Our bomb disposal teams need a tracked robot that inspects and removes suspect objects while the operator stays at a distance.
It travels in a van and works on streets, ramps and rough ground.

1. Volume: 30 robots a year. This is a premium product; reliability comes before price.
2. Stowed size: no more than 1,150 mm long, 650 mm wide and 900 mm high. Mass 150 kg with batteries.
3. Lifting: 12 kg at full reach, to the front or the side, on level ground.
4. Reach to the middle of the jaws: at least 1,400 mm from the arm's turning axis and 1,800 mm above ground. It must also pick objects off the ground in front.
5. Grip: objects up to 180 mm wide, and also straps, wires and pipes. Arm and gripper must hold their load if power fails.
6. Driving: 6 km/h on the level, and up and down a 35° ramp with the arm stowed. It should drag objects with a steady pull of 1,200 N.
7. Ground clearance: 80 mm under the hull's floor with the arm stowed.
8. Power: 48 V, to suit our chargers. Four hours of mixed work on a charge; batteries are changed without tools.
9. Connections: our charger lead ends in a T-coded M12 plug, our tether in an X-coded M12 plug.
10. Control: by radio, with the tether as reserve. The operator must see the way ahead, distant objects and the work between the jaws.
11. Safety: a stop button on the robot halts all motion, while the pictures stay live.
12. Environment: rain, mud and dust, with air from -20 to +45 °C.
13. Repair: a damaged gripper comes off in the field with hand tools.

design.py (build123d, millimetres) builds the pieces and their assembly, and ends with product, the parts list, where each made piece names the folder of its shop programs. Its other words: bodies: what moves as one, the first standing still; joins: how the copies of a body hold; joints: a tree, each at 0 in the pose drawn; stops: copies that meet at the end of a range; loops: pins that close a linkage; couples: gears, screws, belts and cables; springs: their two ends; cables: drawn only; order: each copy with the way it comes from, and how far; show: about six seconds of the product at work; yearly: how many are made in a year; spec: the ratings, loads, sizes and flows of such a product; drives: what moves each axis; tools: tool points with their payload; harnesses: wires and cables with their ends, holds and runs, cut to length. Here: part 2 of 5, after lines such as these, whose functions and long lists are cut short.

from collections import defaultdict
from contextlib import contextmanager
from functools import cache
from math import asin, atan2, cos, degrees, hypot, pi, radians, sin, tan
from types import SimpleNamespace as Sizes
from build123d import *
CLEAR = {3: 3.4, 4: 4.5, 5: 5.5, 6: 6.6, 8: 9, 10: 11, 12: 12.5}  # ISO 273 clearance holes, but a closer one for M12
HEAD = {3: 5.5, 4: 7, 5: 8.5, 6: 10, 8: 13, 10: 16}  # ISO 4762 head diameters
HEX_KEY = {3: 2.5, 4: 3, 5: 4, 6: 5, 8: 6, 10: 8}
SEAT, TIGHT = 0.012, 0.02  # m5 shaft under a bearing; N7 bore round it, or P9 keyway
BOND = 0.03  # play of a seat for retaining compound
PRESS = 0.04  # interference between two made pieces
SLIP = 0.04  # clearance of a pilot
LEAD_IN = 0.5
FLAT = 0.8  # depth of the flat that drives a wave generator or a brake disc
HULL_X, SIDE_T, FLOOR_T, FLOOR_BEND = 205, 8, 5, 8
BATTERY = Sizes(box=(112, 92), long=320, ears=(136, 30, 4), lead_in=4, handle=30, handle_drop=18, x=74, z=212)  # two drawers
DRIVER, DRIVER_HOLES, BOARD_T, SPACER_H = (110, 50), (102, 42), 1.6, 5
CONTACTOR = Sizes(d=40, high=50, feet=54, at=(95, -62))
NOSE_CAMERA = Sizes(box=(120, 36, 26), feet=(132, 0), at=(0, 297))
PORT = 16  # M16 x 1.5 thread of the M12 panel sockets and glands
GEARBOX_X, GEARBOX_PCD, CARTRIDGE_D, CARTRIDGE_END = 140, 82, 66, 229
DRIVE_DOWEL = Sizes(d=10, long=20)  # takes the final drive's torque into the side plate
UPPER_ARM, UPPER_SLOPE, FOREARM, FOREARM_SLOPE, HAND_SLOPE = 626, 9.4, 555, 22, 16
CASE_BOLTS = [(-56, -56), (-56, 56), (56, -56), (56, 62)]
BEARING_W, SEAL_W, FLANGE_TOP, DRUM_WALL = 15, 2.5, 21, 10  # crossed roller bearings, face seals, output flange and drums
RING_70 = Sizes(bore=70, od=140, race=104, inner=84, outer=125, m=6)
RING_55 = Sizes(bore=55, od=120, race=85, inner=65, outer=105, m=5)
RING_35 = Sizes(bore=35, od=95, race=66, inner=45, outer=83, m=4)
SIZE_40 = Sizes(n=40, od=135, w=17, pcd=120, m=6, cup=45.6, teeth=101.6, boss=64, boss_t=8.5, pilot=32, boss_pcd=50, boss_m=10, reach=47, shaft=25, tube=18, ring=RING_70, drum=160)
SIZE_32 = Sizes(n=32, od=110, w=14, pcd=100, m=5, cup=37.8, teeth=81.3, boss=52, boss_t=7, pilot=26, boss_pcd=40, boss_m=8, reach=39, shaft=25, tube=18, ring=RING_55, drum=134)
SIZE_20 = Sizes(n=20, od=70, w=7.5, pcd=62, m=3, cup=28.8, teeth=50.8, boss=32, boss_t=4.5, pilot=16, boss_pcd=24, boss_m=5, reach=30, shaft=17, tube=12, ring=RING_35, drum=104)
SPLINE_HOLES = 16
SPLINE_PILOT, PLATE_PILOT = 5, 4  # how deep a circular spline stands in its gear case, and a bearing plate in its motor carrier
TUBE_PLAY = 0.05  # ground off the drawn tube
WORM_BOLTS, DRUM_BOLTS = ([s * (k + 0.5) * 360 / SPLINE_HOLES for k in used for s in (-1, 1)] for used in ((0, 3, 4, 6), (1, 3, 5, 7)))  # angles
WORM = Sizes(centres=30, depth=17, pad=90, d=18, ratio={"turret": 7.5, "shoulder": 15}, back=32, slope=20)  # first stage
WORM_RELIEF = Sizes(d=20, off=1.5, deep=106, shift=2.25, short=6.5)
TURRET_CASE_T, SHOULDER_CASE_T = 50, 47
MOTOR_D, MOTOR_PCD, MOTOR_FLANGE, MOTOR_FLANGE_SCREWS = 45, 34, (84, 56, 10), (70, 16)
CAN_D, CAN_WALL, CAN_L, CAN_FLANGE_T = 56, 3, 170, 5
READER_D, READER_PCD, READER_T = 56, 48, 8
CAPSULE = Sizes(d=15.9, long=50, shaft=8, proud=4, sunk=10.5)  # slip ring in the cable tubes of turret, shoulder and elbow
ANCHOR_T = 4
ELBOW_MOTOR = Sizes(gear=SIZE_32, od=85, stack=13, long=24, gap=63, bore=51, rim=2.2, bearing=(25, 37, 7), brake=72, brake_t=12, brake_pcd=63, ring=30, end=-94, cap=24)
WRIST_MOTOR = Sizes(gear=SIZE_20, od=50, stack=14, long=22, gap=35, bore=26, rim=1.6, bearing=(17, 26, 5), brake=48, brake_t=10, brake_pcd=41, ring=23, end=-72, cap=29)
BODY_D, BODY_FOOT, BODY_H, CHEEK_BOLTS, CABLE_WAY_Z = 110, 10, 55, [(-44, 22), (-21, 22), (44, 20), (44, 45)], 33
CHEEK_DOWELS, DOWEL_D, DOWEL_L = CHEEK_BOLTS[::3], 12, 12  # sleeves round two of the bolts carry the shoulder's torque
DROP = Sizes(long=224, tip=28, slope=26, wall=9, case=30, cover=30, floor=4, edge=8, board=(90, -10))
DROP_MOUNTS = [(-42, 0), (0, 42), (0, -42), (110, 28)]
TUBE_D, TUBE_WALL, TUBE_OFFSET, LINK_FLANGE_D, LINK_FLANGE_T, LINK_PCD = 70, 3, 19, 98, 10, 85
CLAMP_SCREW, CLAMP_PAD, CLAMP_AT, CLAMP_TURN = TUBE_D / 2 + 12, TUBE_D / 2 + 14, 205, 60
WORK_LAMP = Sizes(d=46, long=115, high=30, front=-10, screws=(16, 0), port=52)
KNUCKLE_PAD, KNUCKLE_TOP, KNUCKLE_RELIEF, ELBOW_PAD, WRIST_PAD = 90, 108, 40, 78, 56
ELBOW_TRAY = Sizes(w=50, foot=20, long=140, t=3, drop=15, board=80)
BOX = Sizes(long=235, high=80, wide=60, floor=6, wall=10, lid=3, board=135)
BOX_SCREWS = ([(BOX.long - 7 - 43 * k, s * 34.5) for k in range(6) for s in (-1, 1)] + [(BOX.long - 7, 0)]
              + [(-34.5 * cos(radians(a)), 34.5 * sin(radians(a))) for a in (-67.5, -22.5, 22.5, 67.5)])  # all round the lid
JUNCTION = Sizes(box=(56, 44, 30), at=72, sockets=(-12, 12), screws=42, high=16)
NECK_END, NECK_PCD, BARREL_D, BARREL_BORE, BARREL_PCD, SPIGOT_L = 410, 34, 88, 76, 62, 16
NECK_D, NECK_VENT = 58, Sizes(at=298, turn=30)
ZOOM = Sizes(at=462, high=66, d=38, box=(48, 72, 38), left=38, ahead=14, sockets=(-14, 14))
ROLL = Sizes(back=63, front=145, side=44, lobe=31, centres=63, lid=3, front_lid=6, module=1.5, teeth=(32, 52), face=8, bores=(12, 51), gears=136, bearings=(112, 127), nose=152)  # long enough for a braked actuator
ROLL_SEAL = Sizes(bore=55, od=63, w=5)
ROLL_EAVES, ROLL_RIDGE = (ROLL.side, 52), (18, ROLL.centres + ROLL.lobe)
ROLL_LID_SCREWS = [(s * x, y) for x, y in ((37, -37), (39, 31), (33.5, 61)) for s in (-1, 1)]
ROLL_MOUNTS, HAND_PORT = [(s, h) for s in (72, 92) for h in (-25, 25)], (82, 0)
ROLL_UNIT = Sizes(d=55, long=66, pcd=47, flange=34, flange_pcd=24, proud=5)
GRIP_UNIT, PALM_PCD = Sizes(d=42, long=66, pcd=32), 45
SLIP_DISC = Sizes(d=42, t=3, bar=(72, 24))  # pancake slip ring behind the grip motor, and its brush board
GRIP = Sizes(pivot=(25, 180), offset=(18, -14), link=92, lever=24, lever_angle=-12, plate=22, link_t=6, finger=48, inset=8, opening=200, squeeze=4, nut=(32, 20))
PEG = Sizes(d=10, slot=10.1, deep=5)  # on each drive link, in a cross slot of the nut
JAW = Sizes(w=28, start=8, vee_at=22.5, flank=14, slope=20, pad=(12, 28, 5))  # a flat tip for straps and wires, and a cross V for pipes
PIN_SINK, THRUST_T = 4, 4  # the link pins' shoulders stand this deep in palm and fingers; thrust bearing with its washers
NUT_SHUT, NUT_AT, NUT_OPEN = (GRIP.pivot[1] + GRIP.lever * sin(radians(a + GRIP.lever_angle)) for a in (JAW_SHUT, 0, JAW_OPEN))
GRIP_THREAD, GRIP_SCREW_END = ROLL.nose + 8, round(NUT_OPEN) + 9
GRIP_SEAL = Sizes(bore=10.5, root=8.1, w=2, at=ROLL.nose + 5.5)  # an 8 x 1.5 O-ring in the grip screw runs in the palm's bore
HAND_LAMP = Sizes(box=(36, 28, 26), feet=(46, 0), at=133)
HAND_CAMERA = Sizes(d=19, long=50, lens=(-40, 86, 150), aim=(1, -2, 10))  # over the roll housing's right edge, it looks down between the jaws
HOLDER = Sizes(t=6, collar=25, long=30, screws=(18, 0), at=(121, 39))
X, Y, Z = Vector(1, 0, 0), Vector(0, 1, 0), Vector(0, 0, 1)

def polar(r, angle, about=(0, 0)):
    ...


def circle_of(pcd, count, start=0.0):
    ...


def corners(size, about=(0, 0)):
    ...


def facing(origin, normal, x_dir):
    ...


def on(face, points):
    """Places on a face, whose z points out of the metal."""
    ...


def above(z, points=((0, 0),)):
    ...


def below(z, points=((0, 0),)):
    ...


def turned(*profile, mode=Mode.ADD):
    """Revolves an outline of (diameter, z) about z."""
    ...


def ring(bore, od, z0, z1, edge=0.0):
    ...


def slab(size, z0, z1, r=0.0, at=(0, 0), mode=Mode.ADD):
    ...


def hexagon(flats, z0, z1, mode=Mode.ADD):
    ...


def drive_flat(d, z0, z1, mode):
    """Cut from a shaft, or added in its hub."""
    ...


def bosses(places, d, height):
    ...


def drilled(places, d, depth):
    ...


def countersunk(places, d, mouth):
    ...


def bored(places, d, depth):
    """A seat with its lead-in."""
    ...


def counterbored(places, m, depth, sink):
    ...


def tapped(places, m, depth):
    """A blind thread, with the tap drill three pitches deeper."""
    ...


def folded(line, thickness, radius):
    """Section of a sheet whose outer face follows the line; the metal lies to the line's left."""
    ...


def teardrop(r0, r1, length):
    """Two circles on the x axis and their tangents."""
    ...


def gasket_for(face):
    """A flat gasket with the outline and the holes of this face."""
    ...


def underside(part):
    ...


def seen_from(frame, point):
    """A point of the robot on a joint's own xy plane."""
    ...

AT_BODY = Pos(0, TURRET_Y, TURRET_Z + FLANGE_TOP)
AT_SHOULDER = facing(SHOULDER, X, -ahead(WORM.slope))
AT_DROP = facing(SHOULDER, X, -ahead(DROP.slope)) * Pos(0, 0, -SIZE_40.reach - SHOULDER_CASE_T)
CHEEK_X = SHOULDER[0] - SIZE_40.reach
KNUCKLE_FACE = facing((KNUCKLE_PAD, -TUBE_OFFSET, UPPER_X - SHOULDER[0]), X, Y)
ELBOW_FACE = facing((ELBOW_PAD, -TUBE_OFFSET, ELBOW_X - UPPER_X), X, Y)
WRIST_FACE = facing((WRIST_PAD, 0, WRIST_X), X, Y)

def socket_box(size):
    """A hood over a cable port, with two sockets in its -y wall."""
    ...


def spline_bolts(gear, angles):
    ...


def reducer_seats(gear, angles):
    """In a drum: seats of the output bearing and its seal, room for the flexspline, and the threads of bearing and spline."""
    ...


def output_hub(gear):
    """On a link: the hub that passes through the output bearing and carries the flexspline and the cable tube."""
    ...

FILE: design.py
def make_output_flange():
    with BuildPart() as flange:
        ring(0, SIZE_32.drum, BEARING_W + 1, FLANGE_TOP, 1)
        turned((0, FLANGE_TOP), (30 - SLIP, FLANGE_TOP), (30 - SLIP, FLANGE_TOP + 3), (29, FLANGE_TOP + 3.5), (0, FLANGE_TOP + 3.5))
        output_hub(SIZE_32)
        drilled(above(FLANGE_TOP, circle_of(RING_55.inner, 8)), CLEAR[5], FLANGE_TOP - BEARING_W)
    return flange.part


def cable_tube(gear, end):
    with BuildPart() as tube:
        ring(gear.tube - 2, gear.tube - TUBE_PLAY, end, 9)
    return tube.part


def motor_levels(motor):
    """Along a frameless joint: carrier's face, floor and rim, back of the bearing plate, of the brake and of the encoder."""
    levels, wall = [-motor.gear.reach], motor.bearing[2] + 1.5
    for step in (wall, motor.long + 2, wall, motor.brake_t, READER_T):
        levels.append(levels[-1] - step)
    return levels


def make_turret_cable_tube():
    return cable_tube(SIZE_32, -SIZE_32.reach - WORM.back - READER_T)


def make_shoulder_cable_tube():
    return cable_tube(SIZE_40, -SIZE_40.reach - WORM.back - READER_T)


def make_elbow_cable_tube():
    return cable_tube(SIZE_32, motor_levels(ELBOW_MOTOR)[-1])


def make_wrist_cable_tube():
    return cable_tube(SIZE_20, motor_levels(WRIST_MOTOR)[-1])


def ring_anchor(pcd, count, start):
    """Lies under an encoder's screws. Its stem reaches into the cable tube, holds the slip ring's shaft by its flat, and leads the wires out through a bell mouth."""
    end = LEAD_IN - CAPSULE.sunk
    with BuildPart() as anchor:
        with BuildSketch():
            for k in range(count):
                add(teardrop(9, 4, pcd / 2), rotation=start + 360 * k / count)
            Circle(11)
        extrude(amount=ANCHOR_T)
        drilled(below(0), 33, 1)  # clears the encoder's ring
        turned((0, end), (14, end), (15, end + LEAD_IN), (15, 1), (0, 1))
        drilled(above(ANCHOR_T), 12, ANCHOR_T - end - 3)
        fillet(anchor.edges().group_by(Axis.Z)[-1].sort_by_distance((0, 0, ANCHOR_T))[0], 2.5)
        drilled(below(end), CAPSULE.shaft + 0.4, 3)
        slab((2, 6), end, end + 3, at=(CAPSULE.shaft / 2 - FLAT + 1.2, 0))
        drilled(above(ANCHOR_T, circle_of(pcd, count, start)), CLEAR[3], ANCHOR_T)
    return anchor.part


def make_ring_anchor():
    return ring_anchor(READER_PCD, 2, 90)


def make_elbow_ring_anchor():
    return ring_anchor(ELBOW_MOTOR.brake_pcd, 3, 60)


# ================================================================ turret and shoulder: worm stage, then strain wave gear
def reducer_drum(gear):
    """The circular spline stands out of it, and centres the gear case."""
    proud = SPLINE_PILOT + 0.2
    with BuildPart() as drum:
        ring(0, gear.drum, proud - gear.reach, BEARING_W, LEAD_IN)
        bored(below(proud - gear.reach), gear.od, gear.w - proud)
        reducer_seats(gear, WORM_BOLTS)
    return drum.part


def make_turret_drum():
    return reducer_drum(SIZE_32)


def make_shoulder_drum():
    return reducer_drum(SIZE_40)


def worm_pad(side):
    """The motor's face on a gear case, whose seat for the circular spline is z = 0."""
    return facing((WORM.pad, side * WORM.centres, -WORM.depth), X, Y)


def worm_seats(gear, side, thickness, grip):
    bosses(above(0), gear.drum, SPLINE_PILOT)
    bored(above(SPLINE_PILOT), gear.od, SPLINE_PILOT)  # H7 on the circular spline, in line with the input shaft's seats
    bored(above(0), 52 + BOND, 8)
    drilled(above(0), 50, 23)  # 1 mm clear of the worm wheel's tips
    bored(above(-23), 37 + BOND, 7)
    drilled(above(0), 33, WORM.back)
    drilled(below(-thickness), READER_D + 6, thickness - WORM.back)
    tapped(below(-WORM.back, circle_of(READER_PCD, 2, 90)), 3, 5.5)
    counterbored(below(-thickness, spline_bolts(gear, WORM_BOLTS)), gear.m, thickness, thickness - grip)
    pad = worm_pad(side)
    bored([pad], 24, 6)
    drilled([pad], WORM.d + 1, WORM.pad + 17)
    drilled(on(pad, [(side * WORM_RELIEF.off, 0)]), WORM_RELIEF.d, WORM_RELIEF.deep)
    drilled([pad], 16, WORM.pad + 22)
    drilled([pad], 13, WORM.pad + 24)
    tapped(on(pad, corners(MOTOR_FLANGE_SCREWS)), 5, 12)


def make_turret_gear_case():
    t = TURRET_CASE_T
    with BuildPart() as case:
        with BuildSketch() as outline:
            Polygon((-68, -68), (68, -68), (68, -14), (WORM.pad, -14), (WORM.pad, 74), (-68, 74), align=None)
            fillet([v for v in outline.vertices() if v.X < WORM.pad], 11)
        extrude(amount=-t)
        worm_seats(SIZE_32, 1, t, 37)
        slab((70, 14), -t, 14 - t, at=(-40, 0), mode=Mode.SUBTRACT)  # cable way
        counterbored(above(0, CASE_BOLTS), 8, t, 12)
    return case.part


def make_shoulder_gear_case():
    t, edge = SHOULDER_CASE_T, MOTOR_FLANGE[0] / 2
    on_body = lambda y, z: seen_from(AT_SHOULDER, (AT_BODY * Pos(0, y, z)).position)
    with BuildPart() as case:
        with BuildSketch() as outline:
            Circle(SIZE_40.drum / 2)
            inside = [(WORM.pad, edge - WORM.centres + 17)]
            Polygon((0, -edge - WORM.centres), (WORM.pad, -edge - WORM.centres), *inside, on_body(-BODY_D / 2, 34), on_body(-BODY_D / 2, BODY_FOOT),
                    on_body(BODY_D / 2, BODY_FOOT), polar(SIZE_40.drum / 2, 94), align=None)
            fillet(outline.vertices().sort_by_distance((*inside[0], 0))[0], 11)
            fillet(outline.vertices().sort_by_distance((38, -edge - WORM.centres, 0))[0], 11)
        extrude(amount=-t)
        worm_seats(SIZE_40, -1, t, 37)
        counterbored(below(-t, [on_body(*p) for p in CHEEK_BOLTS]), 8, t, 11)
        bored(above(0, [on_body(*p) for p in CHEEK_DOWELS]), DOWEL_D, DOWEL_L / 2 + 0.5)
        drilled(above(0, [on_body(0, CABLE_WAY_Z)]), 22, t)
        tapped(below(-t, [seen_from(AT_SHOULDER, p.position) for p in on(AT_DROP, DROP_MOUNTS)]), 5, 10)
    return case.part


def make_input_shaft():
    d, wheel, hub = SIZE_32.shaft + SEAT, SIZE_32.shaft + PRESS, SIZE_32.shaft - BOND
    with BuildPart() as shaft:
        turned((20, -31), (24, -31), (d, -30.5), (d, -23), (wheel, -22), (wheel, -9), (43, -9), (43, -8), (40 + SEAT, -8), (40 + SEAT, -1), (38, 0),
               (30, 0), (30, 1), (hub, 1), (hub, 13.5), (24, 14), (20, 14))
        drive_flat(SIZE_32.shaft, 1, 14, Mode.SUBTRACT)
    return shaft.part


def make_motor_flange():
    t = MOTOR_FLANGE[2]
    with BuildPart() as flange:
        slab(MOTOR_FLANGE, 0, t, 8)
        bored(above(t), 20, t)
        drilled(above(t, corners(MOTOR_FLANGE_SCREWS)), CLEAR[5], t)
        counterbored(below(0, circle_of(MOTOR_PCD, 4, 45)), 4, t, 4.5)
    return flange.part


def make_can_flange():
    with BuildPart() as flange:
        slab((MOTOR_FLANGE[0], CAN_D + 3), 0, CAN_FLANGE_T, 8)
        drilled(above(CAN_FLANGE_T), CAN_D - 2 * CAN_WALL - 2, CAN_FLANGE_T)
        drilled(above(CAN_FLANGE_T, corners(MOTOR_FLANGE_SCREWS)), CLEAR[5], CAN_FLANGE_T)
    return flange.part


def make_motor_can():
    with BuildPart() as can:
        ring(CAN_D - 2 * CAN_WALL, CAN_D, 0, CAN_L)
    return can.part


def make_can_end():
    d = CAN_D - 2 * CAN_WALL - 0.3
    with BuildPart() as end:
        turned((40, -4), (d - 1, -4), (d, -3.5), (d, 0), (CAN_D, 0), (CAN_D, 6), (40, 16), (PORT, 16), (PORT, 8), (34, 8), (40, 4))
    return end.part


def make_turret_body():
    cheek = lambda points: [facing((CHEEK_X, *p), -X, Y) for p in points]
    with BuildPart() as body:
        ring(0, BODY_D, 0, BODY_H)
        slab((BODY_D, BODY_D), BODY_FOOT, BODY_H, at=(CHEEK_X - BODY_D / 2, 0), mode=Mode.SUBTRACT)
        bored(below(0), 30, 4)
        drilled(below(0), 18, CABLE_WAY_Z + 12)
        drilled(cheek([(0, CABLE_WAY_Z)]), 22, 16)
        counterbored(above(BODY_H, circle_of(RING_55.inner, 8)), 5, BODY_H, BODY_H - 4.5)
        tapped(cheek(CHEEK_BOLTS), 8, 21)
        bored(cheek(CHEEK_DOWELS), DOWEL_D, DOWEL_L / 2 + 0.5)
    return body.part


def drop_outline(inset=0.0):
    return teardrop(SIZE_40.drum / 2 - inset, DROP.tip - inset, DROP.long)


def drop_screws():
    r0, r1 = SIZE_40.drum / 2 - 4, DROP.tip - 4
    angle = 90 - degrees(asin((r0 - r1) / DROP.long))
    flanks = [polar(r0 + (r1 - r0) * k / 4, s * angle, (DROP.long * k / 4, 0)) for k in range(5) for s in (-1, 1)]
    return flanks + [polar(r0, 145), polar(r0, -145)]


def make_shoulder_case():
    with BuildPart() as case:
        extrude(drop_outline(), -DROP.case)
        extrude(Pos(0, 0, -DROP.floor) * drop_outline(DROP.wall), -DROP.case, mode=Mode.SUBTRACT)
        drilled(above(0), READER_D, DROP.floor)
        drilled(above(0, [seen_from(AT_DROP, (AT_BODY * Pos(0, 0, CABLE_WAY_Z)).position)]), 18, DROP.floor)
        drilled(above(0, [(DROP.long - 4, 0)]), PORT, DROP.floor)
        drilled(above(0, DROP_MOUNTS), CLEAR[5], DROP.floor)
        drilled(above(0, corners(DRIVER_HOLES, DROP.board)), 3, DROP.floor)
        tapped(below(-DROP.case, drop_screws()), 4, 10)
    return case.part


def make_shoulder_cover():
    with BuildPart() as cover:
        extrude(drop_outline(), DROP.cover)
        chamfer(cover.edges().group_by(Axis.Z)[-1], DROP.edge)
        extrude(drop_outline(DROP.wall + 2), DROP.cover - DROP.floor, mode=Mode.SUBTRACT)
        drilled(above(DROP.cover, drop_screws()), CLEAR[4], DROP.cover)
        drilled(above(DROP.cover, drop_screws()), 10, DROP.cover - 8)  # the heads lie in open flutes
    return cover.part


def make_shoulder_gasket():
    return gasket_for(underside(make_shoulder_cover()))


# ================================================================ upper arm
def padded_drum(d, pad, width, offset, z0, z1):
    """A drum with a flat pad for a link, blended into it."""
    with BuildSketch(Plane.XY.offset(z0)) as outline:
        Circle(d / 2)
        with Locations((0, offset)):
            Rectangle(pad, width, align=(Align.MIN, Align.CENTER))
        fillet([v for v in outline.vertices() if 1 < v.X < pad - 1], 11)
    extrude(outline.sketch, z1 - z0)


def link_pad(face):
    bored([face], TUBE_D, 4)
    tapped(on(face, circle_of(LINK_PCD, 8, 22.5)), 6, 12)


def make_shoulder_knuckle():
    with BuildPart() as knuckle:
        padded_drum(RING_70.od + 6, KNUCKLE_PAD, SIZE_32.drum - 2 * TUBE_OFFSET, -TUBE_OFFSET, BEARING_W + 1, BEARING_W + 5)
        padded_drum(SIZE_32.drum, KNUCKLE_PAD, SIZE_32.drum - 2 * TUBE_OFFSET, -TUBE_OFFSET, BEARING_W + 1, KNUCKLE_TOP)
        slab((94, 40), BEARING_W, KNUCKLE_RELIEF, 11, (KNUCKLE_PAD, -79), Mode.SUBTRACT)  # room for the stowed wrist's cap
        output_hub(SIZE_40)
        bored(above(KNUCKLE_TOP), SIZE_32.drum - 2 * DRUM_WALL, KNUCKLE_TOP - 26)
        drilled(above(26, circle_of(RING_70.inner, 8)), CLEAR[6], 26 - BEARING_W)
        tapped(above(KNUCKLE_TOP, cap_screws(SIZE_32)), 4, 9)
        link_pad(KNUCKLE_FACE)
        drilled([KNUCKLE_FACE], 50, 58)
    return knuckle.part


def cap_screws(gear):
    return circle_of(gear.drum - 11, 8, 22.5)


def drum_cap(gear, height):
    """A cap with a spigot and an O-ring groove for 1.5 mm cord; z = 0 on the drum's end."""
    d, bore = gear.drum, gear.drum - 2 * DRUM_WALL
    spigot, edge = bore - 0.1, min(height - 5, 8)
    with BuildPart() as cap:
        turned((0, height), (d - 2 * edge, height), (d, height - edge), (d, 0), (spigot, 0), (spigot, -1), (bore - 2.4, -1), (bore - 2.4, -3), (spigot, -3),
               (spigot, -4), (spigot - 1, -4.5), (bore - 7, -4.5), (bore - 7, height - 3), (0, height - 3))
        counterbored(above(height, cap_screws(gear)), 4, height, height - 3)
    return cap.part


def make_knuckle_cap():
    return drum_cap(SIZE_32, 7)


def make_link_flange():
    t, d, bore = LINK_FLANGE_T, TUBE_D - 2 * TUBE_WALL - 0.3, TUBE_D - 10
    with BuildPart() as flange:
        turned((bore, -2.5), (bore + 2, -3.5), (TUBE_D - 1, -3.5), (TUBE_D - SLIP, -3), (TUBE_D - SLIP, 0), (LINK_FLANGE_D, 0), (LINK_FLANGE_D, t - 1), (LINK_FLANGE_D - 2, t),
               (TUBE_D + 2, t), (TUBE_D + 2, 2.5 * t), (d, 2.5 * t), (d, 3 * t), (d - 1, 3 * t + LEAD_IN), (bore, 3 * t + LEAD_IN))
        drilled(above(t, circle_of(LINK_PCD, 8, 22.5)), CLEAR[6], t)
    return flange.part


TUBE_L = UPPER_ARM - KNUCKLE_PAD - ELBOW_PAD - 5 * LINK_FLANGE_T


def make_upper_arm_tube():
    with BuildPart() as tube:
        ring(TUBE_D - 2 * TUBE_WALL, TUBE_D, 0, TUBE_L)
        drilled([facing((0, TUBE_D / 2, WORK_LAMP.port - 2.5 * LINK_FLANGE_T), Y, X)], 10, 2 * TUBE_WALL)
    return tube.part


def make_accessory_clamp():
    """One half of the collar whose pads take the work lamp or a disrupter; the two halves are alike."""
    r = TUBE_D / 2
    with BuildPart() as half:
        with BuildSketch() as outline:
            Circle(r + 6)
            Rectangle(2 * CLAMP_SCREW + 10, 20)
            Rectangle(26, 2 * CLAMP_PAD)
            fillet([v for v in outline.vertices() if hypot(v.X, v.Y) < r + 7], 4.5)
            Circle(r, mode=Mode.SUBTRACT)
            with Locations((0, 0.5)):
                Rectangle(4 * r, 2 * r, align=(Align.CENTER, Align.MAX), mode=Mode.SUBTRACT)
        extrude(amount=8, both=True)
        drilled([facing((CLAMP_SCREW, 10, 0), Y, X)], CLEAR[4], 10)
        drilled([facing((-CLAMP_SCREW, 10, 0), Y, X)], 4, 10)
        tapped(on(facing((0, CLAMP_PAD, 0), Y, X), corners(WORK_LAMP.screws)), 4, 8.5)
    return half.part


# ================================================================ elbow and wrist: sealed drums with frameless motors
def motor_drum(motor, pad, width, offset):
    gear = motor.gear
    padded_drum(gear.drum, pad, width, offset, motor.end, BEARING_W)
    bored(below(motor.end), gear.drum - 2 * DRUM_WALL, -motor.end - gear.reach - 6)
    bored(below(-gear.reach - 6), gear.od, gear.w + 6)
    reducer_seats(gear, DRUM_BOLTS)
    tapped(below(motor.end, cap_screws(gear)), 4, 9)


def make_elbow_drum():
    with BuildPart() as drum:
        motor_drum(ELBOW_MOTOR, ELBOW_PAD, SIZE_32.drum - 2 * TUBE_OFFSET, -TUBE_OFFSET)
        link_pad(ELBOW_FACE)
        drilled(on(ELBOW_FACE, [(10, -14)]), 30, 34)  # cable port
        tapped(on(ELBOW_FACE * Pos(0, 0, -4), tray_screws()), 4, 8)
    return drum.part


def make_wrist_drum():
    with BuildPart() as drum:
        motor_drum(WRIST_MOTOR, WRIST_PAD, BARREL_D, 0)
        drilled(on(WRIST_FACE, [(0, -22)]), 26, 26)  # cable port
        tapped(on(WRIST_FACE, circle_of(BARREL_PCD, 4, 45)), 5, 10)
    return drum.part


def make_elbow_cap():
    return drum_cap(SIZE_32, ELBOW_MOTOR.cap)


def make_wrist_cap():
    return drum_cap(SIZE_20, WRIST_MOTOR.cap)


def cable_notch(motor, z0, z1):
    slab((60, 22), z0, z1, 5.5, (motor.od / 2 + 26, 0), Mode.SUBTRACT)


def motor_carrier(motor):
    gear, (face, floor, rim, *_) = motor.gear, motor_levels(motor)
    d, seat, step, winding = gear.od - SLIP, motor.bearing[1] - TIGHT / 2, (floor + rim + motor.stack) / 2, motor.od - 2 * motor.rim + 1
    with BuildPart() as carrier:
        turned((seat - 3, face), (d - 1, face), (d, face - LEAD_IN), (d, rim), (motor.od + 1, rim), (motor.od + SLIP, rim + LEAD_IN), (motor.od + SLIP, step), (winding, step),
               (winding, floor), (seat + 1, floor), (seat, floor + LEAD_IN), (seat, face - 1.5), (seat - 3, face - 1.5))
        drilled(above(face, spline_bolts(gear, DRUM_BOLTS)), CLEAR[gear.m], face - rim)
        cable_notch(motor, rim, step)
    return carrier.part


def bearing_plate(motor):
    """Its pilot is a ring that enters the carrier's bore round the winding."""
    gear, (_, _, rim, back, *_) = motor.gear, motor_levels(motor)
    seat, tip, winding = motor.bearing[1] - TIGHT / 2, rim + PLATE_PILOT, motor.od - 2 * motor.rim + 1
    with BuildPart() as plate:
        turned((seat - 3, back), (gear.od - 1, back), (gear.od - 1, rim), (motor.od, rim), (motor.od, tip - 0.3), (motor.od - 0.6, tip), (winding, tip), (winding, rim + 0.5),
               (seat + 1, rim + 0.5), (seat, rim), (seat, back + 1.5), (seat - 3, back + 1.5))
        drilled(below(back, spline_bolts(gear, DRUM_BOLTS)), CLEAR[gear.m], rim - back)
        drilled(below(back, circle_of(motor.brake_pcd, 3, 60)), 3, rim - back + 1)
        cable_notch(motor, back, tip)
    return plate.part


def rotor_shaft(motor):
    gear, (face, floor, rim, back, brake, _) = motor.gear, motor_levels(motor)
    d, hub, bore, tip, tail = gear.shaft + SEAT, gear.shaft - BOND, gear.tube + 2, face + gear.w, brake - 4
    shoulder, drum, middle = gear.shaft + 2.5, motor.bore - SLIP, (floor + rim) / 2
    with BuildPart() as shaft:
        turned((bore, tail), (hub - 1, tail), (hub, tail + LEAD_IN), (hub, back), (d, back + 1), (d, rim), (shoulder, rim), (shoulder, rim + 3), (drum - 1, rim + 3), (drum, rim + 3.5),
               (drum, middle + motor.stack / 2), (drum + 3, middle + motor.stack / 2), (drum + 3, floor - 3), (shoulder, floor - 3), (shoulder, floor), (d, floor),
               (d, face - 1), (hub, face), (hub, tip - LEAD_IN), (hub - 1, tip), (bore, tip))
        drive_flat(gear.shaft, face + 1, tip, Mode.SUBTRACT)
        drive_flat(gear.shaft, tail, back - 0.2, Mode.SUBTRACT)
    return shaft.part


def make_elbow_motor_carrier():
    return motor_carrier(ELBOW_MOTOR)


def make_wrist_motor_carrier():
    return motor_carrier(WRIST_MOTOR)


def make_elbow_bearing_plate():
    return bearing_plate(ELBOW_MOTOR)


def make_wrist_bearing_plate():
    return bearing_plate(WRIST_MOTOR)


def make_elbow_rotor_shaft():
    return rotor_shaft(ELBOW_MOTOR)


def make_wrist_rotor_shaft():
    return rotor_shaft(WRIST_MOTOR)


TRAY_LINE = [(ELBOW_TRAY.drop - ELBOW_TRAY.foot, 0), (ELBOW_TRAY.drop, 0), (ELBOW_TRAY.drop, ELBOW_TRAY.long)]


def tray_screws():
    return [(-18, 2), (-6, 2)]


def make_driver_bracket():
    """Carries the elbow's driver inside the upper arm."""
    tray = ELBOW_TRAY
    with BuildPart() as bracket:
        extrude(Plane.YZ * folded(TRAY_LINE, tray.t, tray.t), tray.w / 2, both=True)
        drilled(above(tray.t, tray_screws()), CLEAR[4], tray.t)
        drilled(on(facing((0, tray.drop, tray.board), Y, Z), corners(DRIVER_HOLES)), 3, tray.t)
    return bracket.part


# ================================================================ forearm
def box_outline(inset=0.0, end=0.0):
    with BuildSketch() as outline:
        Circle(BOX.high / 2 - inset)
        Rectangle(BOX.long - end, BOX.high - 2 * inset, align=(Align.MIN, Align.CENTER))
    return outline.sketch


def make_forearm_box():
    depth, front = BOX.wide - BOX.lid, facing((BOX.long, 0, BOX.wide / 2), X, Y)
    top = facing((JUNCTION.at, -BOX.high / 2, BOX.wide / 2), -Y, Z)
    with BuildPart() as box:
        extrude(box_outline(), depth)
        with BuildSketch(Plane.XY.offset(BOX.floor)) as pocket:
            add(box_outline(BOX.wall, 14))
            fillet([v for v in pocket.vertices() if v.X > 10], 8.5)
        extrude(amount=depth, mode=Mode.SUBTRACT)
        bored(below(0), 30, BOX.floor)
        counterbored(above(depth, circle_of(RING_55.inner, 8)), 5, depth, depth - BOX.floor)  # five of the heads lie in flutes of the wall
        drilled(above(BOX.floor, corners(DRIVER_HOLES, (BOX.board, 0))), 3, BOX.floor)
        tapped(above(depth, BOX_SCREWS), 4, 9)
        drilled([front], 20, 14)
        drilled(on(front, circle_of(NECK_PCD, 6)), 6, 14)
        drilled([top], 22, 10)
        drilled(on(top, corners((JUNCTION.screws, 0))), 4, 10)
    return box.part

def make_forearm_lid():
    with BuildPart() as lid:
        extrude(box_outline(), BOX.lid)
        drilled(above(BOX.lid, BOX_SCREWS), CLEAR[4], BOX.lid)
    return lid.part


def make_forearm_gasket():
    return gasket_for(make_forearm_box().faces().sort_by(Axis.Z)[-1])


def barrel_screws(d):
    return [facing((*polar(d / 2, 60 * k), NECK_END + SPIGOT_L / 2), polar(1, 60 * k), Z) for k in range(6)]


VENT_SEAT = facing((*polar(NECK_D / 2, NECK_VENT.turn), NECK_VENT.at), polar(1, NECK_VENT.turn), Z)


def make_forearm_neck():
    root, end, spigot = BOX.long, NECK_END + SPIGOT_L, BARREL_BORE - SLIP
    with BuildPart() as neck:
        turned((20, root), (NECK_D, root), (NECK_D, 322), (74, 324), (74, 336), (66, 336), (66, 382), (76, 384), (BARREL_D, NECK_END - 4), (BARREL_D, NECK_END),
               (spigot, NECK_END), (spigot, end - 1), (spigot - 2, end), (60, end), (60, 388), (48, 376), (48, root + 8), (20, root + 8))
        drilled(below(root, circle_of(NECK_PCD, 6, 30)), CLEAR[6], 8)
        drilled(barrel_screws(BARREL_BORE), 5, 9)
        drilled([VENT_SEAT], 8, 8)
    return neck.part


def saddle_holes():
    """Across and along the barrel: two screws of the camera saddle."""
    return [(0, ZOOM.at - 26), (0, ZOOM.at + 24)]


def make_forearm_barrel():
    end = FOREARM - WRIST_PAD
    with BuildPart() as barrel:
        turned((BARREL_BORE + 1, NECK_END), (BARREL_D, NECK_END), (BARREL_D, end - 1), (BARREL_D - 2, end), (0, end), (0, end - 8), (BARREL_BORE, end - 8), (BARREL_BORE, NECK_END + LEAD_IN))
        drilled(above(end, circle_of(BARREL_PCD, 4, 45)), CLEAR[5], 8)
        drilled(above(end, [(-22, 0)]), 25, 8)
        drilled(barrel_screws(BARREL_D), CLEAR[5], 7)
        drilled(barrel_screws(BARREL_D), 10.5, 2)
        drilled([facing((x, BARREL_D / 2, s), Y, X) for x, s in saddle_holes()], 5, 7)
    return barrel.part


def make_camera_saddle():
    """Built on the forearm's axis, y along it."""
    top = ZOOM.high - ZOOM.d / 2
    with BuildPart() as saddle:
        slab((44, 66), BARREL_D / 2 - 8, top, 4, (0, ZOOM.at - 1))
        drilled([facing((0, FOREARM, 0), Y, X)], BARREL_D, FOREARM)
        drilled(above(top, saddle_holes()), CLEAR[5], 10)
    return saddle.part


def make_forearm_socket_box():
    return socket_box(JUNCTION)


def make_forearm_box_gasket():
    return gasket_for(underside(make_forearm_socket_box()))


# ================================================================ hand
def make_wrist_plate():
    face = BEARING_W + 1
    with BuildPart() as plate:
        padded_drum(SIZE_20.drum, 100, 66, 0, face, face + 9)
        output_hub(SIZE_20)
        counterbored(above(face + 9, circle_of(RING_35.inner, 8)), 4, 10, 4)
        drilled(above(face + 9, [HAND_PORT]), 18, 9)
        counterbored(above(face + 9, ROLL_MOUNTS), 5, 9, 4)
    return plate.part


GRIP_FACE = ROLL.nose - 14
SLIP_FACE = GRIP_FACE - GRIP_UNIT.long - SLIP_DISC.t
HOLDER_SEAT = facing((-ROLL.side, 0, 0), -X, Z) * Pos(*HOLDER.at)
HAND_LENS = facing(HAND_CAMERA.lens, HAND_CAMERA.aim, Y.cross(Vector(HAND_CAMERA.aim)))


def roll_outline():
    with BuildSketch() as outline:
        half = [(ROLL.side, -ROLL.side), ROLL_EAVES, ROLL_RIDGE]
        Polygon(*half, *[(-x, y) for x, y in half[::-1]], align=None)
        fillet(outline.vertices(), 8)
    return outline.sketch


def make_roll_housing():
    rear, front, lobe = *ROLL.bearings, [(0, ROLL.centres)]
    side, unit_screws = facing((ROLL.side, 0, 0), X, Z), on(Pos(0, ROLL.centres, front + 8), circle_of(ROLL_UNIT.pcd, 4, 45))
    with BuildPart() as housing:
        extrude(Pos(0, 0, ROLL.back) * roll_outline(), ROLL.front - ROLL.back)
        drilled(above(ROLL.front), 83, ROLL.front - front - 8)
        drilled(above(ROLL.front, lobe), ROLL_UNIT.d + 1, ROLL.front - front - 8)
        bored(above(front + 8), 65 - TIGHT, 8)
        drilled(above(front), 61, front - rear)
        drilled(below(ROLL.back), 68, rear - 4 - ROLL.back)
        drilled(below(ROLL.back), SLIP_DISC.bar[0] + 0.1, SLIP_FACE - ROLL.back)
        bored(below(rear - 4), 65 - TIGHT, 11)
        drilled(below(ROLL.back, lobe), ROLL_UNIT.d + 1, front + 4 - ROLL.back)
        slab((30, 30), ROLL.back, rear - 4, at=(0, 35), mode=Mode.SUBTRACT)  # cable way
        drilled(above(front + 8, lobe), ROLL_UNIT.flange + 4, 4)
        drilled(unit_screws, CLEAR[3], 4)
        countersunk(unit_screws, CLEAR[3], 6.72)
        tapped(above(ROLL.front, ROLL_LID_SCREWS) + below(ROLL.back, ROLL_LID_SCREWS), 3, 7.5)
        tapped(on(side, ROLL_MOUNTS), 5, 9)
        tapped(on(side, corners((0, HAND_LAMP.feet[0]), (HAND_LAMP.at, 0))), 4, 6.5)
        tapped(on(HOLDER_SEAT, corners(HOLDER.screws)), 4, 7.5)
        drilled(on(side, [HAND_PORT]), 10, 12)
    return housing.part


def make_camera_holder():
    """A blade on the roll housing's side, with a collar in which the camera is bonded upright."""
    rise, middle = HAND_CAMERA.lens[1] - HOLDER.at[1], HAND_LENS * Pos(0, 0, HOLDER.at[0] - HAND_CAMERA.lens[2])
    with BuildPart() as holder:
        with BuildSketch(HOLDER_SEAT * Pos(0, rise / 2 - 3)):
            RectangleRounded(HOLDER.long - 2, rise + 6, 3)
        extrude(amount=HOLDER.t)
        with Locations(middle):
            Cylinder(HOLDER.collar / 2, HOLDER.long + 4)
        drilled([HAND_LENS], HAND_CAMERA.d + 0.2, HAND_CAMERA.long)
        drilled(on(HOLDER_SEAT * Pos(0, 0, HOLDER.t), corners(HOLDER.screws)), CLEAR[4], HOLDER.t)
    return holder.part


def roll_lid(t):
    extrude(roll_outline(), t)
    drilled(above(t, ROLL_LID_SCREWS), CLEAR[3], t)


def make_roll_gasket():
    """Lies under either lid."""
    return gasket_for(make_roll_housing().faces().sort_by(Axis.Z)[-1])


def make_roll_front_lid():
    with BuildPart() as lid:
        roll_lid(ROLL.front_lid)
        bored(above(ROLL.front_lid), ROLL_SEAL.od, ROLL_SEAL.w)
        drilled(above(ROLL.front_lid), ROLL_SEAL.bore + 3, ROLL.front_lid)
    return lid.part


def make_roll_rear_lid():
    with BuildPart() as lid:
        roll_lid(ROLL.lid)
    return lid.part


def make_roll_spindle():
    d, gear, clip, nose = 50 + SEAT, ROLL.bores[1] + 0.09, ROLL.bearings[0], ROLL.nose  # the gear is shrunk on, and stays tight at -30 C
    bore, collar = GRIP_UNIT.d + 1, ROLL.gears + ROLL.face
    with BuildPart() as spindle:
        turned((bore, clip - 7), (49, clip - 7), (d, clip - 6.5), (d, clip - 2.15), (47, clip - 2.15), (47, clip), (d, clip), (d, ROLL.gears - 2), (gear, ROLL.gears - 1),
               (gear, collar), (ROLL_SEAL.bore, collar), (ROLL_SEAL.bore, nose - 0.6), (ROLL_SEAL.bore - 1, nose), (25, nose), (24.2, nose - 0.4), (24.2, nose - 8), (12, nose - 8),
               (12, GRIP_FACE), (bore, GRIP_FACE))
        counterbored(above(nose, circle_of(GRIP_UNIT.pcd, 3, 90)), 3, 14, 7)
        tapped(above(nose, circle_of(PALM_PCD, 4, 45)), 4, 9)
    return spindle.part


def spur_gear(teeth, z0, z1):
    """Involute teeth of 20 degrees with 0.1 backlash; one tooth stands on +x."""
    m, pressure = ROLL.module, radians(20)
    pitch_r = m * teeth / 2
    base, root, tip = pitch_r * cos(pressure), pitch_r - 1.25 * m, pitch_r + m

    def half(r):
        unrolled = max((r / base) ** 2 - 1, 0) ** 0.5
        return degrees((pi * m / 2 - 0.1) / (2 * pitch_r) + tan(pressure) - pressure - unrolled + atan2(unrolled, 1))

    with BuildSketch(Plane.XY.offset(z0)) as outline:
        with BuildLine():
            for k in range(teeth):
                a = 360 * k / teeth
                for s in (-1, 1):
                    ThreePointArc(*[polar(r, a + s * half(r)) for r in (root, pitch_r, tip)])
                Line(polar(tip, a - half(tip)), polar(tip, a + half(tip)))
                Line(polar(root, a + half(root)), polar(root, a + 360 / teeth - half(root)))
        make_face()
    extrude(outline.sketch, z1 - z0)


def make_roll_gear(bore=ROLL.bores[1]):
    with BuildPart() as gear:
        spur_gear(ROLL.teeth[1], 0, ROLL.face)
        turned((0, -2), (54.5, -2), (59.5, 0), (0, 0))
        drilled(above(ROLL.face), bore, ROLL.face + 2)
        countersunk(above(ROLL.face), bore, ROLL.bores[1] + 2)
    return gear.part


def make_roll_pinion(bore=ROLL.bores[0]):
    """Centred on the actuator's spigot and screwed to its flange."""
    with BuildPart() as pinion:
        spur_gear(ROLL.teeth[0], 0, ROLL.face)
        drilled(above(ROLL.face), bore, ROLL.face)
        counterbored(above(ROLL.face, circle_of(ROLL_UNIT.flange_pcd, 6)), 3, ROLL.face, 3.5)
    return pinion.part


def link_pivots(side):
    """Inner and outer link pivots on the palm: across the hand and along it."""
    x, s = GRIP.pivot
    return (side * x, s), (side * (x + GRIP.offset[0]), s + GRIP.offset[1])


def pin_seats(places):
    """Both links of a finger lie on one face, so that their forces stay in one plane."""
    tapped(places, 5, PIN_SINK + 11)
    drilled(places, 6, PIN_SINK)


def make_palm():
    nose, half, end = ROLL.nose, GRIP.plate / 2, NUT_OPEN + GRIP.nut[1] / 2
    wing, cheek = GRIP.pivot[0] + GRIP.offset[0] + 8, GRIP.nut[0] / 2 + 4
    with BuildPart() as palm:
        with BuildSketch(Plane.XZ) as outline:
            edge = [(28, nose), (wing, nose + 6), (wing, nose + 22), (32, nose + 37), (cheek, nose + 40), (cheek, end + 7)]
            Polygon(*edge, *[(-x, s) for x, s in edge[::-1]], align=None)
            fillet([v for v in outline.vertices() if v.Y > nose + 1], 4.5)
            with Locations((0, (NUT_SHUT + NUT_OPEN) / 2)):  # the nut's guide; the pads meet and are squeezed before it ends
                RectangleRounded(GRIP.nut[0] + 0.2, NUT_OPEN - NUT_SHUT + GRIP.nut[1], 3.2, mode=Mode.SUBTRACT)
        extrude(amount=half, both=True)
        slab((56, 44), nose, nose + 8)
        pin_seats([facing((x, side * half, s), Y * side, X) for side in (-1, 1) for x, s in link_pivots(side)])
        drilled(below(nose), 24.5, THRUST_T)
        bored(below(nose + THRUST_T), GRIP_SEAL.bore, 10)
        drilled(below(nose, circle_of(PALM_PCD, 4, 45)), CLEAR[4], 8)
    return palm.part


def make_grip_screw():
    nose, end = ROLL.nose, GRIP_SCREW_END
    back, front = GRIP_SEAL.at - GRIP_SEAL.w / 2, GRIP_SEAL.at + GRIP_SEAL.w / 2
    with BuildPart() as screw:
        turned((0, nose - 13), (9.9, nose - 13), (9.9, nose - 8 + THRUST_T), (23.5, nose - 8 + THRUST_T), (23.5, nose - SLIP), (10, nose - SLIP), (10, end - 1), (8, end), (0, end))
        turned((GRIP_SEAL.root, back), (GRIP_SEAL.bore, back), (GRIP_SEAL.bore, front), (GRIP_SEAL.root, front), mode=Mode.SUBTRACT)
        slab((3, 12), nose - 13, nose - 8, mode=Mode.SUBTRACT)  # takes the gearmotor's tang
    return screw.part


def make_grip_nut():
    with BuildPart() as nut:
        with BuildSketch(Plane.XZ):
            RectangleRounded(*GRIP.nut, 3.5)
        extrude(amount=GRIP.plate / 2, both=True)
        for s in (-1, 1):
            slab((GRIP.nut[0], 2 * PEG.deep), -PEG.slot / 2, PEG.slot / 2, at=(0, s * GRIP.plate / 2), mode=Mode.SUBTRACT)
        drilled(above(GRIP.nut[1] / 2), 10, GRIP.nut[1])
    return nut.part


PEG_AT = polar(GRIP.lever, GRIP.lever_angle - 90)


def make_drive_link():
    """A bell crank: the peg of its short arm runs in the nut's cross slot."""
    with BuildPart() as link:
        with BuildSketch() as outline:
            add(teardrop(8, 6, GRIP.link))
            add(teardrop(8, 6.5, GRIP.lever), rotation=GRIP.lever_angle - 90)
            fillet(outline.vertices().sort_by_distance((7, -8, 0))[0], 4.5)
        extrude(amount=GRIP.link_t - 0.2)
        bosses(below(0, [PEG_AT]), PEG.d, PEG.deep - 0.2)
        drilled(below(0, [(0, 0), (GRIP.link, 0)]), 6, GRIP.link_t)
    return link.part


def make_guide_link():
    with BuildPart() as link:
        extrude(teardrop(6, 6, GRIP.link), GRIP.link_t - 0.2)
        drilled(below(0, [(0, 0), (GRIP.link, 0)]), 6, GRIP.link_t)
    return link.part


JAW_FACE = JAW.pad[2] - GRIP.inset
VEE_ROOT = (JAW_FACE + JAW.flank * sin(radians(JAW.slope)), JAW.vee_at)


def make_finger():
    dx, ds = GRIP.offset
    near, far = (polar(JAW.flank, s * (90 + JAW.slope), VEE_ROOT) for s in (-1, 1))
    with BuildPart() as finger:
        with BuildSketch() as outline:
            Polygon((-5, -8), (dx - 5, ds - 8), (dx + 7, ds - 8), (dx + 7, JAW.start + 4), (8, GRIP.finger), (JAW_FACE, GRIP.finger), far, VEE_ROOT, near, (-5, 3), align=None)
            fillet([v for v in outline.vertices() if v.X > 0 or v.Y < 0], 4.5)
        extrude(amount=JAW.w / 2, both=True)
        for s in (-1, 1):  # the links lie beside the root
            slab((80, 40), s * GRIP.plate / 2, s * JAW.w / 2, at=(0, JAW.start - 20), mode=Mode.SUBTRACT)
        pin_seats(below(-GRIP.plate / 2, [(0, 0), GRIP.offset]))
    return finger.part


def pad_seats():
    """On a finger: the flat tip and both flanks of the V."""
    half = JAW.pad[0] / 2
    flanks = [facing(polar(JAW.flank - half, s * (90 + JAW.slope), VEE_ROOT), polar(1, 180 + s * JAW.slope), polar(1, s * (90 + JAW.slope))) for s in (-1, 1)]
    return [facing((JAW_FACE, GRIP.finger - half, 0), -X, Y), *flanks]


def make_finger_pad():
    with BuildPart() as pad:
        slab(JAW.pad, 0, JAW.pad[2], 1)
    return pad.part


# ================================================================ bought parts
def shank(m, length, top=0.0):
    return [(0, -length), (0.76 * m, -length), (m, 0.12 * m - length), (m, top)]


def cap_screw(m, length):
    with BuildPart() as screw:
        turned(*shank(m, length), (HEAD[m], 0), (HEAD[m], 0.9 * m), (HEAD[m] - 0.2 * m, m), (0, m))
        hexagon(HEX_KEY[m], 0.45 * m, m, Mode.SUBTRACT)
    return screw.part


def button_screw(m, length):
    with BuildPart() as screw:
        turned(*shank(m, length), (1.9 * m, 0), (1.9 * m, 0.08 * m), (1.6 * m, 0.3 * m), (0.9 * m, 0.55 * m), (0, 0.55 * m))
        hexagon(0.6 * m, 0.1 * m, m, Mode.SUBTRACT)
    return screw.part


def flush_screw(m, length):
    with BuildPart() as screw:
        turned(*shank(m, length, -0.62 * m), (2.24 * m, 0), (0, 0))
        hexagon(0.6 * m, -0.4 * m, 0, Mode.SUBTRACT)
    return screw.part


def make_thumb_screw():
    return revolved(*shank(5, 16), (10, 0), (10, 7.5), (20, 7.5), (20, 11), (19, 11.5), (0, 11.5))


def shoulder_screw(d, length, m, thread, head, high):
    """ISO 7379, with z = 0 on the shoulder's end."""
    with BuildPart() as screw:
        turned(*shank(m, thread), (d - SLIP, 0), (d - SLIP, length), (head, length), (head, length + high), (0, length + high))
        hexagon(d / 2, length + high / 2, length + high, Mode.SUBTRACT)
    return screw.part


def make_drive_dowel():
    with BuildPart() as pin:
        ring(0, DRIVE_DOWEL.d, 0, DRIVE_DOWEL.long, 0.8)
    return pin.part


def make_axle_nut():
    with BuildPart() as part:
        hexagon(18, 0, 10.8)
        ring(0, 16.9, 10.8, 14.4)
        drilled(above(14.4), 12, 14.4)
    return part.part


def nut(m, flats, height):
    with BuildPart() as part:
        hexagon(flats, 0, height)
        drilled(above(height), m, height)
    return part.part


def revolved(*profile):
    with BuildPart() as part:
        turned(*profile)
    return part.part


def sleeve(bore, od, z0, z1):
    return revolved((bore, z0), (od, z0), (od, z1), (bore, z1))


def inner_ring(d, od, w):
    land = d + 0.32 * (od - d)
    return revolved((d + 0.6, 0), (land, 0), (land, w), (d + 0.6, w), (d, w - 0.3), (d, 0.3))


def outer_ring(d, od, w):
    shield, race = d + 0.32 * (od - d) + 0.2, d + 0.7 * (od - d)
    return revolved((shield, 0.3), (race, 0.3), (race, 0), (od - 0.8, 0), (od, 0.6), (od, w - 0.6), (od - 0.8, w), (race, w), (race, w - 0.3), (shield, w - 0.3))


def circlip(groove, back, lug, t):
    with BuildPart() as clip:
        with BuildSketch():
            with Locations((0, 0.2 * back)):
                Circle(groove / 2 + 0.8 * back)
            with Locations(*corners((2 * lug, 0), (0, 0.25 * lug - (groove + lug) / 2))):
                Circle(lug / 2)
                Circle(lug / 5, mode=Mode.SUBTRACT)
            Circle(groove / 2, mode=Mode.SUBTRACT)
            Rectangle(1.1 * lug, groove, align=(Align.CENTER, Align.MAX), mode=Mode.SUBTRACT)
        extrude(amount=t)
    return clip.part


def parallel_key(length, width, height):
    with BuildPart() as key:
        with BuildSketch():
            SlotOverall(length, width)
        extrude(amount=height)
    return key.part


def o_ring(bore, cord):
    with BuildPart() as seal:
        Torus((bore + cord) / 2, cord / 2)
    return seal.part


def face_seal(od):
    return revolved((od + 0.6, BEARING_W - 3), (od + 2 * SEAL_W, BEARING_W - 3), (od + 2 * SEAL_W, BEARING_W - 1), (od + 3, BEARING_W - 0.5), (od + 5, BEARING_W + 1), (od + 3.6, BEARING_W + 1), (od + 0.6, BEARING_W - 1))


def roller_outer_ring(size):
    with BuildPart() as part:
        ring(size.race + 0.2, size.od, 0, BEARING_W, LEAD_IN)
        counterbored(above(BEARING_W, circle_of(size.outer, 8, 22.5)), size.m, BEARING_W, size.m + 0.4)
    return part.part


def roller_inner_ring(size):
    with BuildPart() as part:
        ring(size.bore, size.race, 0, BEARING_W)
        drilled(above(BEARING_W, circle_of(size.inner, 8)), size.m, BEARING_W)
    return part.part


def circular_spline(gear):
    with BuildPart() as part:
        ring(gear.teeth + 0.2, gear.od, -gear.reach, gear.w - gear.reach, LEAD_IN)
        drilled(above(gear.w - gear.reach, circle_of(gear.pcd, SPLINE_HOLES, 180 / SPLINE_HOLES)), CLEAR[gear.m], gear.w)
    return part.part


def flexspline(gear):
    top, rim, d = gear.cup - gear.reach, 1 - gear.reach, gear.teeth - 0.4
    with BuildPart() as cup:
        turned((gear.pilot, top), (gear.boss, top), (gear.boss, top - 0.5), (d - 6, top - 0.5), (d, top - 3.5), (d, rim), (d - 2.4, rim), (d - 2.4, top - 4), (d - 7, top - 1.6),
               (gear.boss, top - 1.6), (gear.boss, top - gear.boss_t), (gear.pilot, top - gear.boss_t))
        drilled(above(top, circle_of(gear.boss_pcd, 8, 22.5)), CLEAR[gear.boss_m], gear.boss_t)
    return cup.part


def wave_generator(gear):
    low, top, d = 1 - gear.reach, gear.w - gear.reach, gear.teeth - 3.2
    with BuildPart() as plug:
        turned((gear.shaft, low), (d, low), (d, top), (0.94 * d, top), (0.94 * d, top - 2), (0.8 * d, top - 2), (0.8 * d, top), (gear.shaft, top))
        drive_flat(gear.shaft, low, top, Mode.ADD)
    return plug.part


def flat_shaft(z0, z1, mode):
    with BuildSketch(Plane.XY.offset(z0)) as section:
        Circle(4)
        with Locations((5, 0)):
            Rectangle(4, 8, mode=Mode.SUBTRACT)
    extrude(section.sketch, z1 - z0, mode=mode)


def make_worm():
    middle, near, far = -WORM.pad, 12 + SEAT / 2, 8 + SEAT / 2
    with BuildPart() as worm:
        turned((0, 0), (near, 0), (near, -6), (15, -6), (15, middle + 15), (WORM.d, middle + 15), (WORM.d, middle - 15), (10, middle - 15), (10, middle - 17), (far, middle - 17), (far, middle - 22), (0, middle - 22))
        flat_shaft(-14, 0, Mode.SUBTRACT)
    return worm.part


def make_worm_wheel():
    # 30 teeth of module 1.5 and 48 over the tips, drawn to their root
    return revolved((25, -23), (28, -23), (28, -22), (41.6, -22), (41.6, -12), (34, -12), (34, -9), (25, -9))


def servo_case(length):
    with BuildPart() as case:
        turned((8.2, -2), (19.96, -2), (19.96, 0), (MOTOR_D, 0), (MOTOR_D, length - 40), (MOTOR_D - 3, length - 40), (MOTOR_D - 3, length), (0, length), (0, 60.1), (20.6, 60.1), (20.6, 9.9), (8.2, 9.9))
        drilled(below(0, circle_of(MOTOR_PCD, 4, 45)), 4, 8)
    return case.part


def make_servo_shaft():
    with BuildPart() as shaft:
        turned((0, -6), (8, -6), (8, 10), (20, 10), (20, 60), (0, 60))
        flat_shaft(-22, -6, Mode.ADD)
    return shaft.part


def stator(motor):
    a, b, winding = motor.stack / 2, motor.long / 2, motor.od - 2 * motor.rim
    return revolved((motor.gap, -a), (motor.gap + 2, -a), (motor.gap + 3, -b), (winding - 2, -b), (winding, 1 - b), (winding, -a), (motor.od, -a), (motor.od, a), (winding, a), (winding, b - 1), (winding - 2, b), (motor.gap + 3, b), (motor.gap + 2, a), (motor.gap, a))


def rotor(motor):
    return sleeve(motor.bore, motor.gap - 1.2, -motor.stack / 2, motor.stack / 2)


def brake_body(motor):
    """With its own counter plate, against which the springs press the disc."""
    bore, disc = motor.gear.shaft + 1, motor.brake_pcd - 6
    with BuildPart() as body:
        turned((bore, 0), (motor.brake, 0), (motor.brake, motor.brake_t), (bore, motor.brake_t), (bore, 4.5), (disc, 4.5), (disc, 1.2), (bore, 1.2))
        drilled(above(motor.brake_t, circle_of(motor.brake_pcd, 3, 60)), CLEAR[3], motor.brake_t)
    return body.part


def brake_disc(motor):
    with BuildPart() as disc:
        ring(motor.gear.shaft, motor.brake_pcd - 7, 1.35, 4.35)
        drive_flat(motor.gear.shaft, 1.35, 4.35, Mode.ADD)
    return disc.part


def encoder_reader(bore, od, screws):
    with BuildPart() as reader:
        ring(bore, od, 0, READER_T)
        drilled(above(READER_T, screws), CLEAR[3], READER_T)
    return reader.part


def make_grip_motor():
    d, length = GRIP_UNIT.d, GRIP_UNIT.long
    with BuildPart() as case:
        turned((8.2, 0), (d, 0), (d, 1 - length), (d - 2, -length), (0, -length), (0, -20.1), (20.4, -20.1), (20.4, -13.9), (8.2, -13.9))
        drilled(above(0, circle_of(GRIP_UNIT.pcd, 3, 90)), 3, 7)
    return case.part


def make_roll_motor():
    d, length, bore, pilot = ROLL_UNIT.d, ROLL_UNIT.long, ROLL_UNIT.flange + 0.2, ROLL_UNIT.flange + 4 - SLIP
    with BuildPart() as case:
        turned((bore, 2), (pilot, 2), (pilot, 0), (d, 0), (d, 1 - length), (d - 2, -length), (0, -length), (0, -18.1), (40.4, -18.1), (40.4, -13.9), (bore, -13.9))
        drilled(above(0, circle_of(ROLL_UNIT.pcd, 4, 45)), 3, 7)
    return case.part


def make_roll_motor_shaft():
    d, face, spigot = ROLL_UNIT.flange, ROLL_UNIT.proud, ROLL.bores[0] - SLIP / 2
    with BuildPart() as shaft:
        turned((0, -18), (40, -18), (40, -14), (d, -14), (d, face), (spigot, face), (spigot, face + 3), (0, face + 3))
        drilled(above(face, circle_of(ROLL_UNIT.flange_pcd, 6)), 3, 7)
    return shaft.part


def make_grip_motor_shaft():
    with BuildPart() as shaft:
        turned((0, -20), (20, -20), (20, -14), (8, -14), (8, 0.5), (0, 0.5))
        slab((3, 7), 0, 5.5)  # its tang
    return shaft.part


def make_brush_board():
    with BuildPart() as board:
        ring(0, SLIP_DISC.bar[0], -SLIP_DISC.t, 0)
        slab((2 * SLIP_DISC.bar[0], SLIP_DISC.bar[1]), -SLIP_DISC.t, 0, mode=Mode.INTERSECT)
    return board.part


def make_capsule_case():
    bore = CAPSULE.shaft + 0.1
    return revolved((bore, 0), (CAPSULE.d, 0), (CAPSULE.d, -CAPSULE.long), (0, -CAPSULE.long), (0, 3.9 - CAPSULE.long), (10.4, 3.9 - CAPSULE.long), (10.4, -3.9), (bore, -3.9))


def make_capsule_shaft():
    with BuildPart() as shaft:
        turned((0, 4 - CAPSULE.long), (10, 4 - CAPSULE.long), (10, -4), (CAPSULE.shaft, -4), (CAPSULE.shaft, CAPSULE.proud), (0, CAPSULE.proud))
        slab((2 * FLAT, CAPSULE.shaft), 0, CAPSULE.proud, at=(CAPSULE.shaft / 2, 0), mode=Mode.SUBTRACT)
    return shaft.part


def make_hand_socket():
    with BuildPart() as socket:
        turned((0, -6), (10, -6), (10, 0), (8, 0), (8, 10), (0, 10))
        hexagon(13, 0, 3)
    return socket.part


def make_track_gearmotor():
    along = Plane((0, 0, -40), Y, X)
    with BuildPart() as unit:
        slab((78, 78), -80, 0, 6)
        ring(0, 60 - SLIP, 0, 3)
        bosses([Location(along.offset(39))], 72, 189)
        with BuildSketch(along.offset(95)) as stack:
            Rectangle(78, 78)
            chamfer(stack.vertices(), 9)
        extrude(amount=100)
        drilled(above(3), 35.2, 44)
        drilled(above(0, circle_of(GEARBOX_PCD, 4, 45)), 6, 13)
    return unit.part


def make_track_gearmotor_output():
    with BuildPart() as output:
        ring(20, 35, -40, 3)
        slab((12.8, 6), -40, 3, at=(6.4, 0), mode=Mode.SUBTRACT)
    return output.part


def footed_box(size):
    """A closed unit on a plate with mounting ears."""
    slab((size.feet[0] + 10, size.box[1]), 0, 3, 3)
    slab(size.box, 3, size.box[2], 3)
    drilled(above(3, corners(size.feet)), CLEAR[4], 3)


def boxed_unit(size):
    with BuildPart() as unit:
        footed_box(size)
    return unit.part


def make_battery():
    """A drawer that is pulled out along z; its ears stop it on the bulkhead."""
    t, handle = BATTERY.ears[2], (0, -BATTERY.handle_drop)
    with BuildPart() as pack:
        slab(BATTERY.box, -BATTERY.long, t, 7)
        chamfer(pack.edges().group_by(Axis.Z)[0], BATTERY.lead_in)
        slab(BATTERY.ears, 0, t, 5)
        slab((100, 12), t, t + BATTERY.handle, 4, handle)
        slab((84, 20), t, t + BATTERY.handle - 7, at=handle, mode=Mode.SUBTRACT)
    return pack.part


def make_contactor():
    with BuildPart() as unit:
        slab((16, CONTACTOR.feet + 12), 0, 3, 5)
        ring(0, CONTACTOR.d, 0, CONTACTOR.high, 1)
        drilled(above(3, corners((0, CONTACTOR.feet))), CLEAR[4], 3)
    return unit.part


def make_nose_camera():
    with BuildPart() as camera:
        footed_box(NOSE_CAMERA)
        drilled(above(NOSE_CAMERA.box[2], [(-40, 0), (0, 0), (40, 0)]), 28, 3)  # lens between two lamps
    return camera.part


def make_hand_camera():
    d, length = HAND_CAMERA.d, HAND_CAMERA.long
    return revolved((0, -1), (d - 4, -1), (d - 2, 0), (d, 0), (d, 2 - length), (d - 4, -length), (0, -length))


def make_hand_lamp():
    with BuildPart() as lamp:
        footed_box(HAND_LAMP)
        drilled([facing((x, HAND_LAMP.box[1] / 2, 15), Y, X) for x in (-7.5, 7.5)], 12, 2)  # two lenses
    return lamp.part


def make_work_lamp():
    """Stands on its bracket's foot and shines along y."""
    lamp = WORK_LAMP
    lens = facing((0, lamp.front, lamp.high), Y, X)
    with BuildPart() as part:
        bosses([lens * Pos(0, 0, -lamp.long)], lamp.d - 6, lamp.long)
        bosses([lens * Pos(0, 0, -30)], lamp.d, 30)
        slab((26, 56), 0, 3, 3, (0, -20))
        slab((16, 30), 3, lamp.high, 3, (0, lamp.front - 20))
        drilled([lens], lamp.d - 7, 2)
        drilled(above(3, corners(lamp.screws)), CLEAR[4], 3)
    return part.part


def zoom_sockets():
    return [facing((x, ZOOM.at + ZOOM.d / 2, ZOOM.high), Y, X) for x in ZOOM.sockets]


def make_zoom_camera():
    """Built on the forearm's axis, y along it."""
    foot, (w, length, h), left = ZOOM.high - ZOOM.d / 2, ZOOM.box, ZOOM.left
    with BuildPart() as camera:
        slab((w, length), foot + 2, foot + 2 + h, 3, (left + w / 2, ZOOM.at + ZOOM.ahead))
        slab((w + 4, length + 14), foot + 2 + h, foot + 4 + h, 3, (left + w / 2, ZOOM.at + ZOOM.ahead + 6))  # sun shade
        bosses([facing((-42, ZOOM.at, ZOOM.high + 0.5), X, Y)], ZOOM.d - 1, left + 43)
        slab((16, 64), foot, foot + 3, 3, (0, ZOOM.at - 1))
        bosses([p * Pos(0, 0, -10) for p in zoom_sockets()], 17, 10)
        drilled(zoom_sockets(), 12, 9)
        drilled(above(foot + 3, saddle_holes()), CLEAR[5], 3)
        for x, d in ((17, 28), (39, 11)):  # zoom lens and aiming lens
            drilled([facing((left + x, ZOOM.at + ZOOM.ahead + length / 2, foot + 2 + h / 2), Y, X)], d, 3)
        for k in range(5):  # cooling ribs
            slab((4, 4), foot + 8, foot + h - 4, at=(left + 8 + 8 * k, ZOOM.at + ZOOM.ahead - length / 2), mode=Mode.SUBTRACT)
    return camera.part


def make_panel_socket():
    with BuildPart() as socket:
        turned((0, -8), (PORT, -8), (PORT, 0), (15, 0), (15, 14), (12, 14), (12, 5), (0, 5))
        hexagon(19, 0, 4)
    return socket.part


def make_cable_plug():
    return revolved((0, -8), (12, -8), (12, 0), (17, 0), (17, 10), (13, 10), (13, 13), (16, 13), (16, 27), (11, 31), (9, 40), (0, 40))


def make_gland():
    with BuildPart() as gland:
        turned((0, -7), (PORT, -7), (PORT, 0), (18, 0), (18, 15), (13, 20), (0, 20))
        hexagon(20, 0, 3)
        hexagon(20, 6, 13)
        drilled(above(20), 4.6, 27)
    return gland.part


def make_arm_vent():
    with BuildPart() as vent:
        turned((0, -5), (8, -5), (8, 0), (10, 0), (10, 7), (14, 7), (14, 13), (11, 15), (0, 15))
        hexagon(13, 0, 4)
    return vent.part


def make_main_switch():
    with BuildPart() as switch:
        turned((0, -FLOOR_T - 40), (38, -FLOOR_T - 40), (38, -14), (40, -14), (40, 0), (64, 0), (64, 4), (52, 7), (48, 14), (0, 14))
        slab((10, 44), 14, 26, 4)
    return switch.part


def make_tie_mount():
    with BuildPart() as mount:
        slab((13, 13), 0, 1, 1)
        slab((5, 8), 1, 4)
        slab((6, 4), 1, 2.6, mode=Mode.SUBTRACT)
    return mount.part


# ================================================================ where each copy goes, in the order of assembly
places, bodies, joins, steps, step_of = defaultdict(list), defaultdict(list), [], [[]], {}
joints, couples, loops, stops, springs, drives = [], [], [], [], [], []
SIDES = {"left": -1, "right": 1}
FLIP = Rot(180, 0, 0)


def xyz(vector):
    return [round(v, 5) for v in Vector(vector)]


def spot(frame, *point):
    return xyz((frame * Pos(*point or (0, 0, 0))).position)


def toward(frame, *way):
    return xyz((frame * Pos(*way or (0, 0, 1))).position - frame.position)


def copy_of(piece, body, place):
    places[piece].append(place)
    bodies[body].append(f"{piece}-{len(places[piece])}")
    return bodies[body][-1]


def step(names, frame, travel):
    """travel: millimetres along the frame's z, a list of moves, or None for a band that is looped on."""
    if travel is None:
        how = {"in_place": "wound"}
    elif isinstance(travel, list):
        how = {"path": [xyz(move) for move in travel]}
    else:
        how = {"from": toward(frame, 0, 0, travel / abs(travel)), "travel": abs(travel)}
    steps[-1].append({"put": names, **how})
    step_of.update({name: (steps[-1], steps[-1][-1]) for name in names})


def put(piece, body, place, travel=60, **joined):
    """One copy in one step; press=, glue=, weld= ... name what it is joined to."""
    name = copy_of(piece, body, place)
    step([name], place, travel)
    for how, others in joined.items():
        joins.extend([name, other, how] for other in ([others] if isinstance(others, str) else others))
    return name
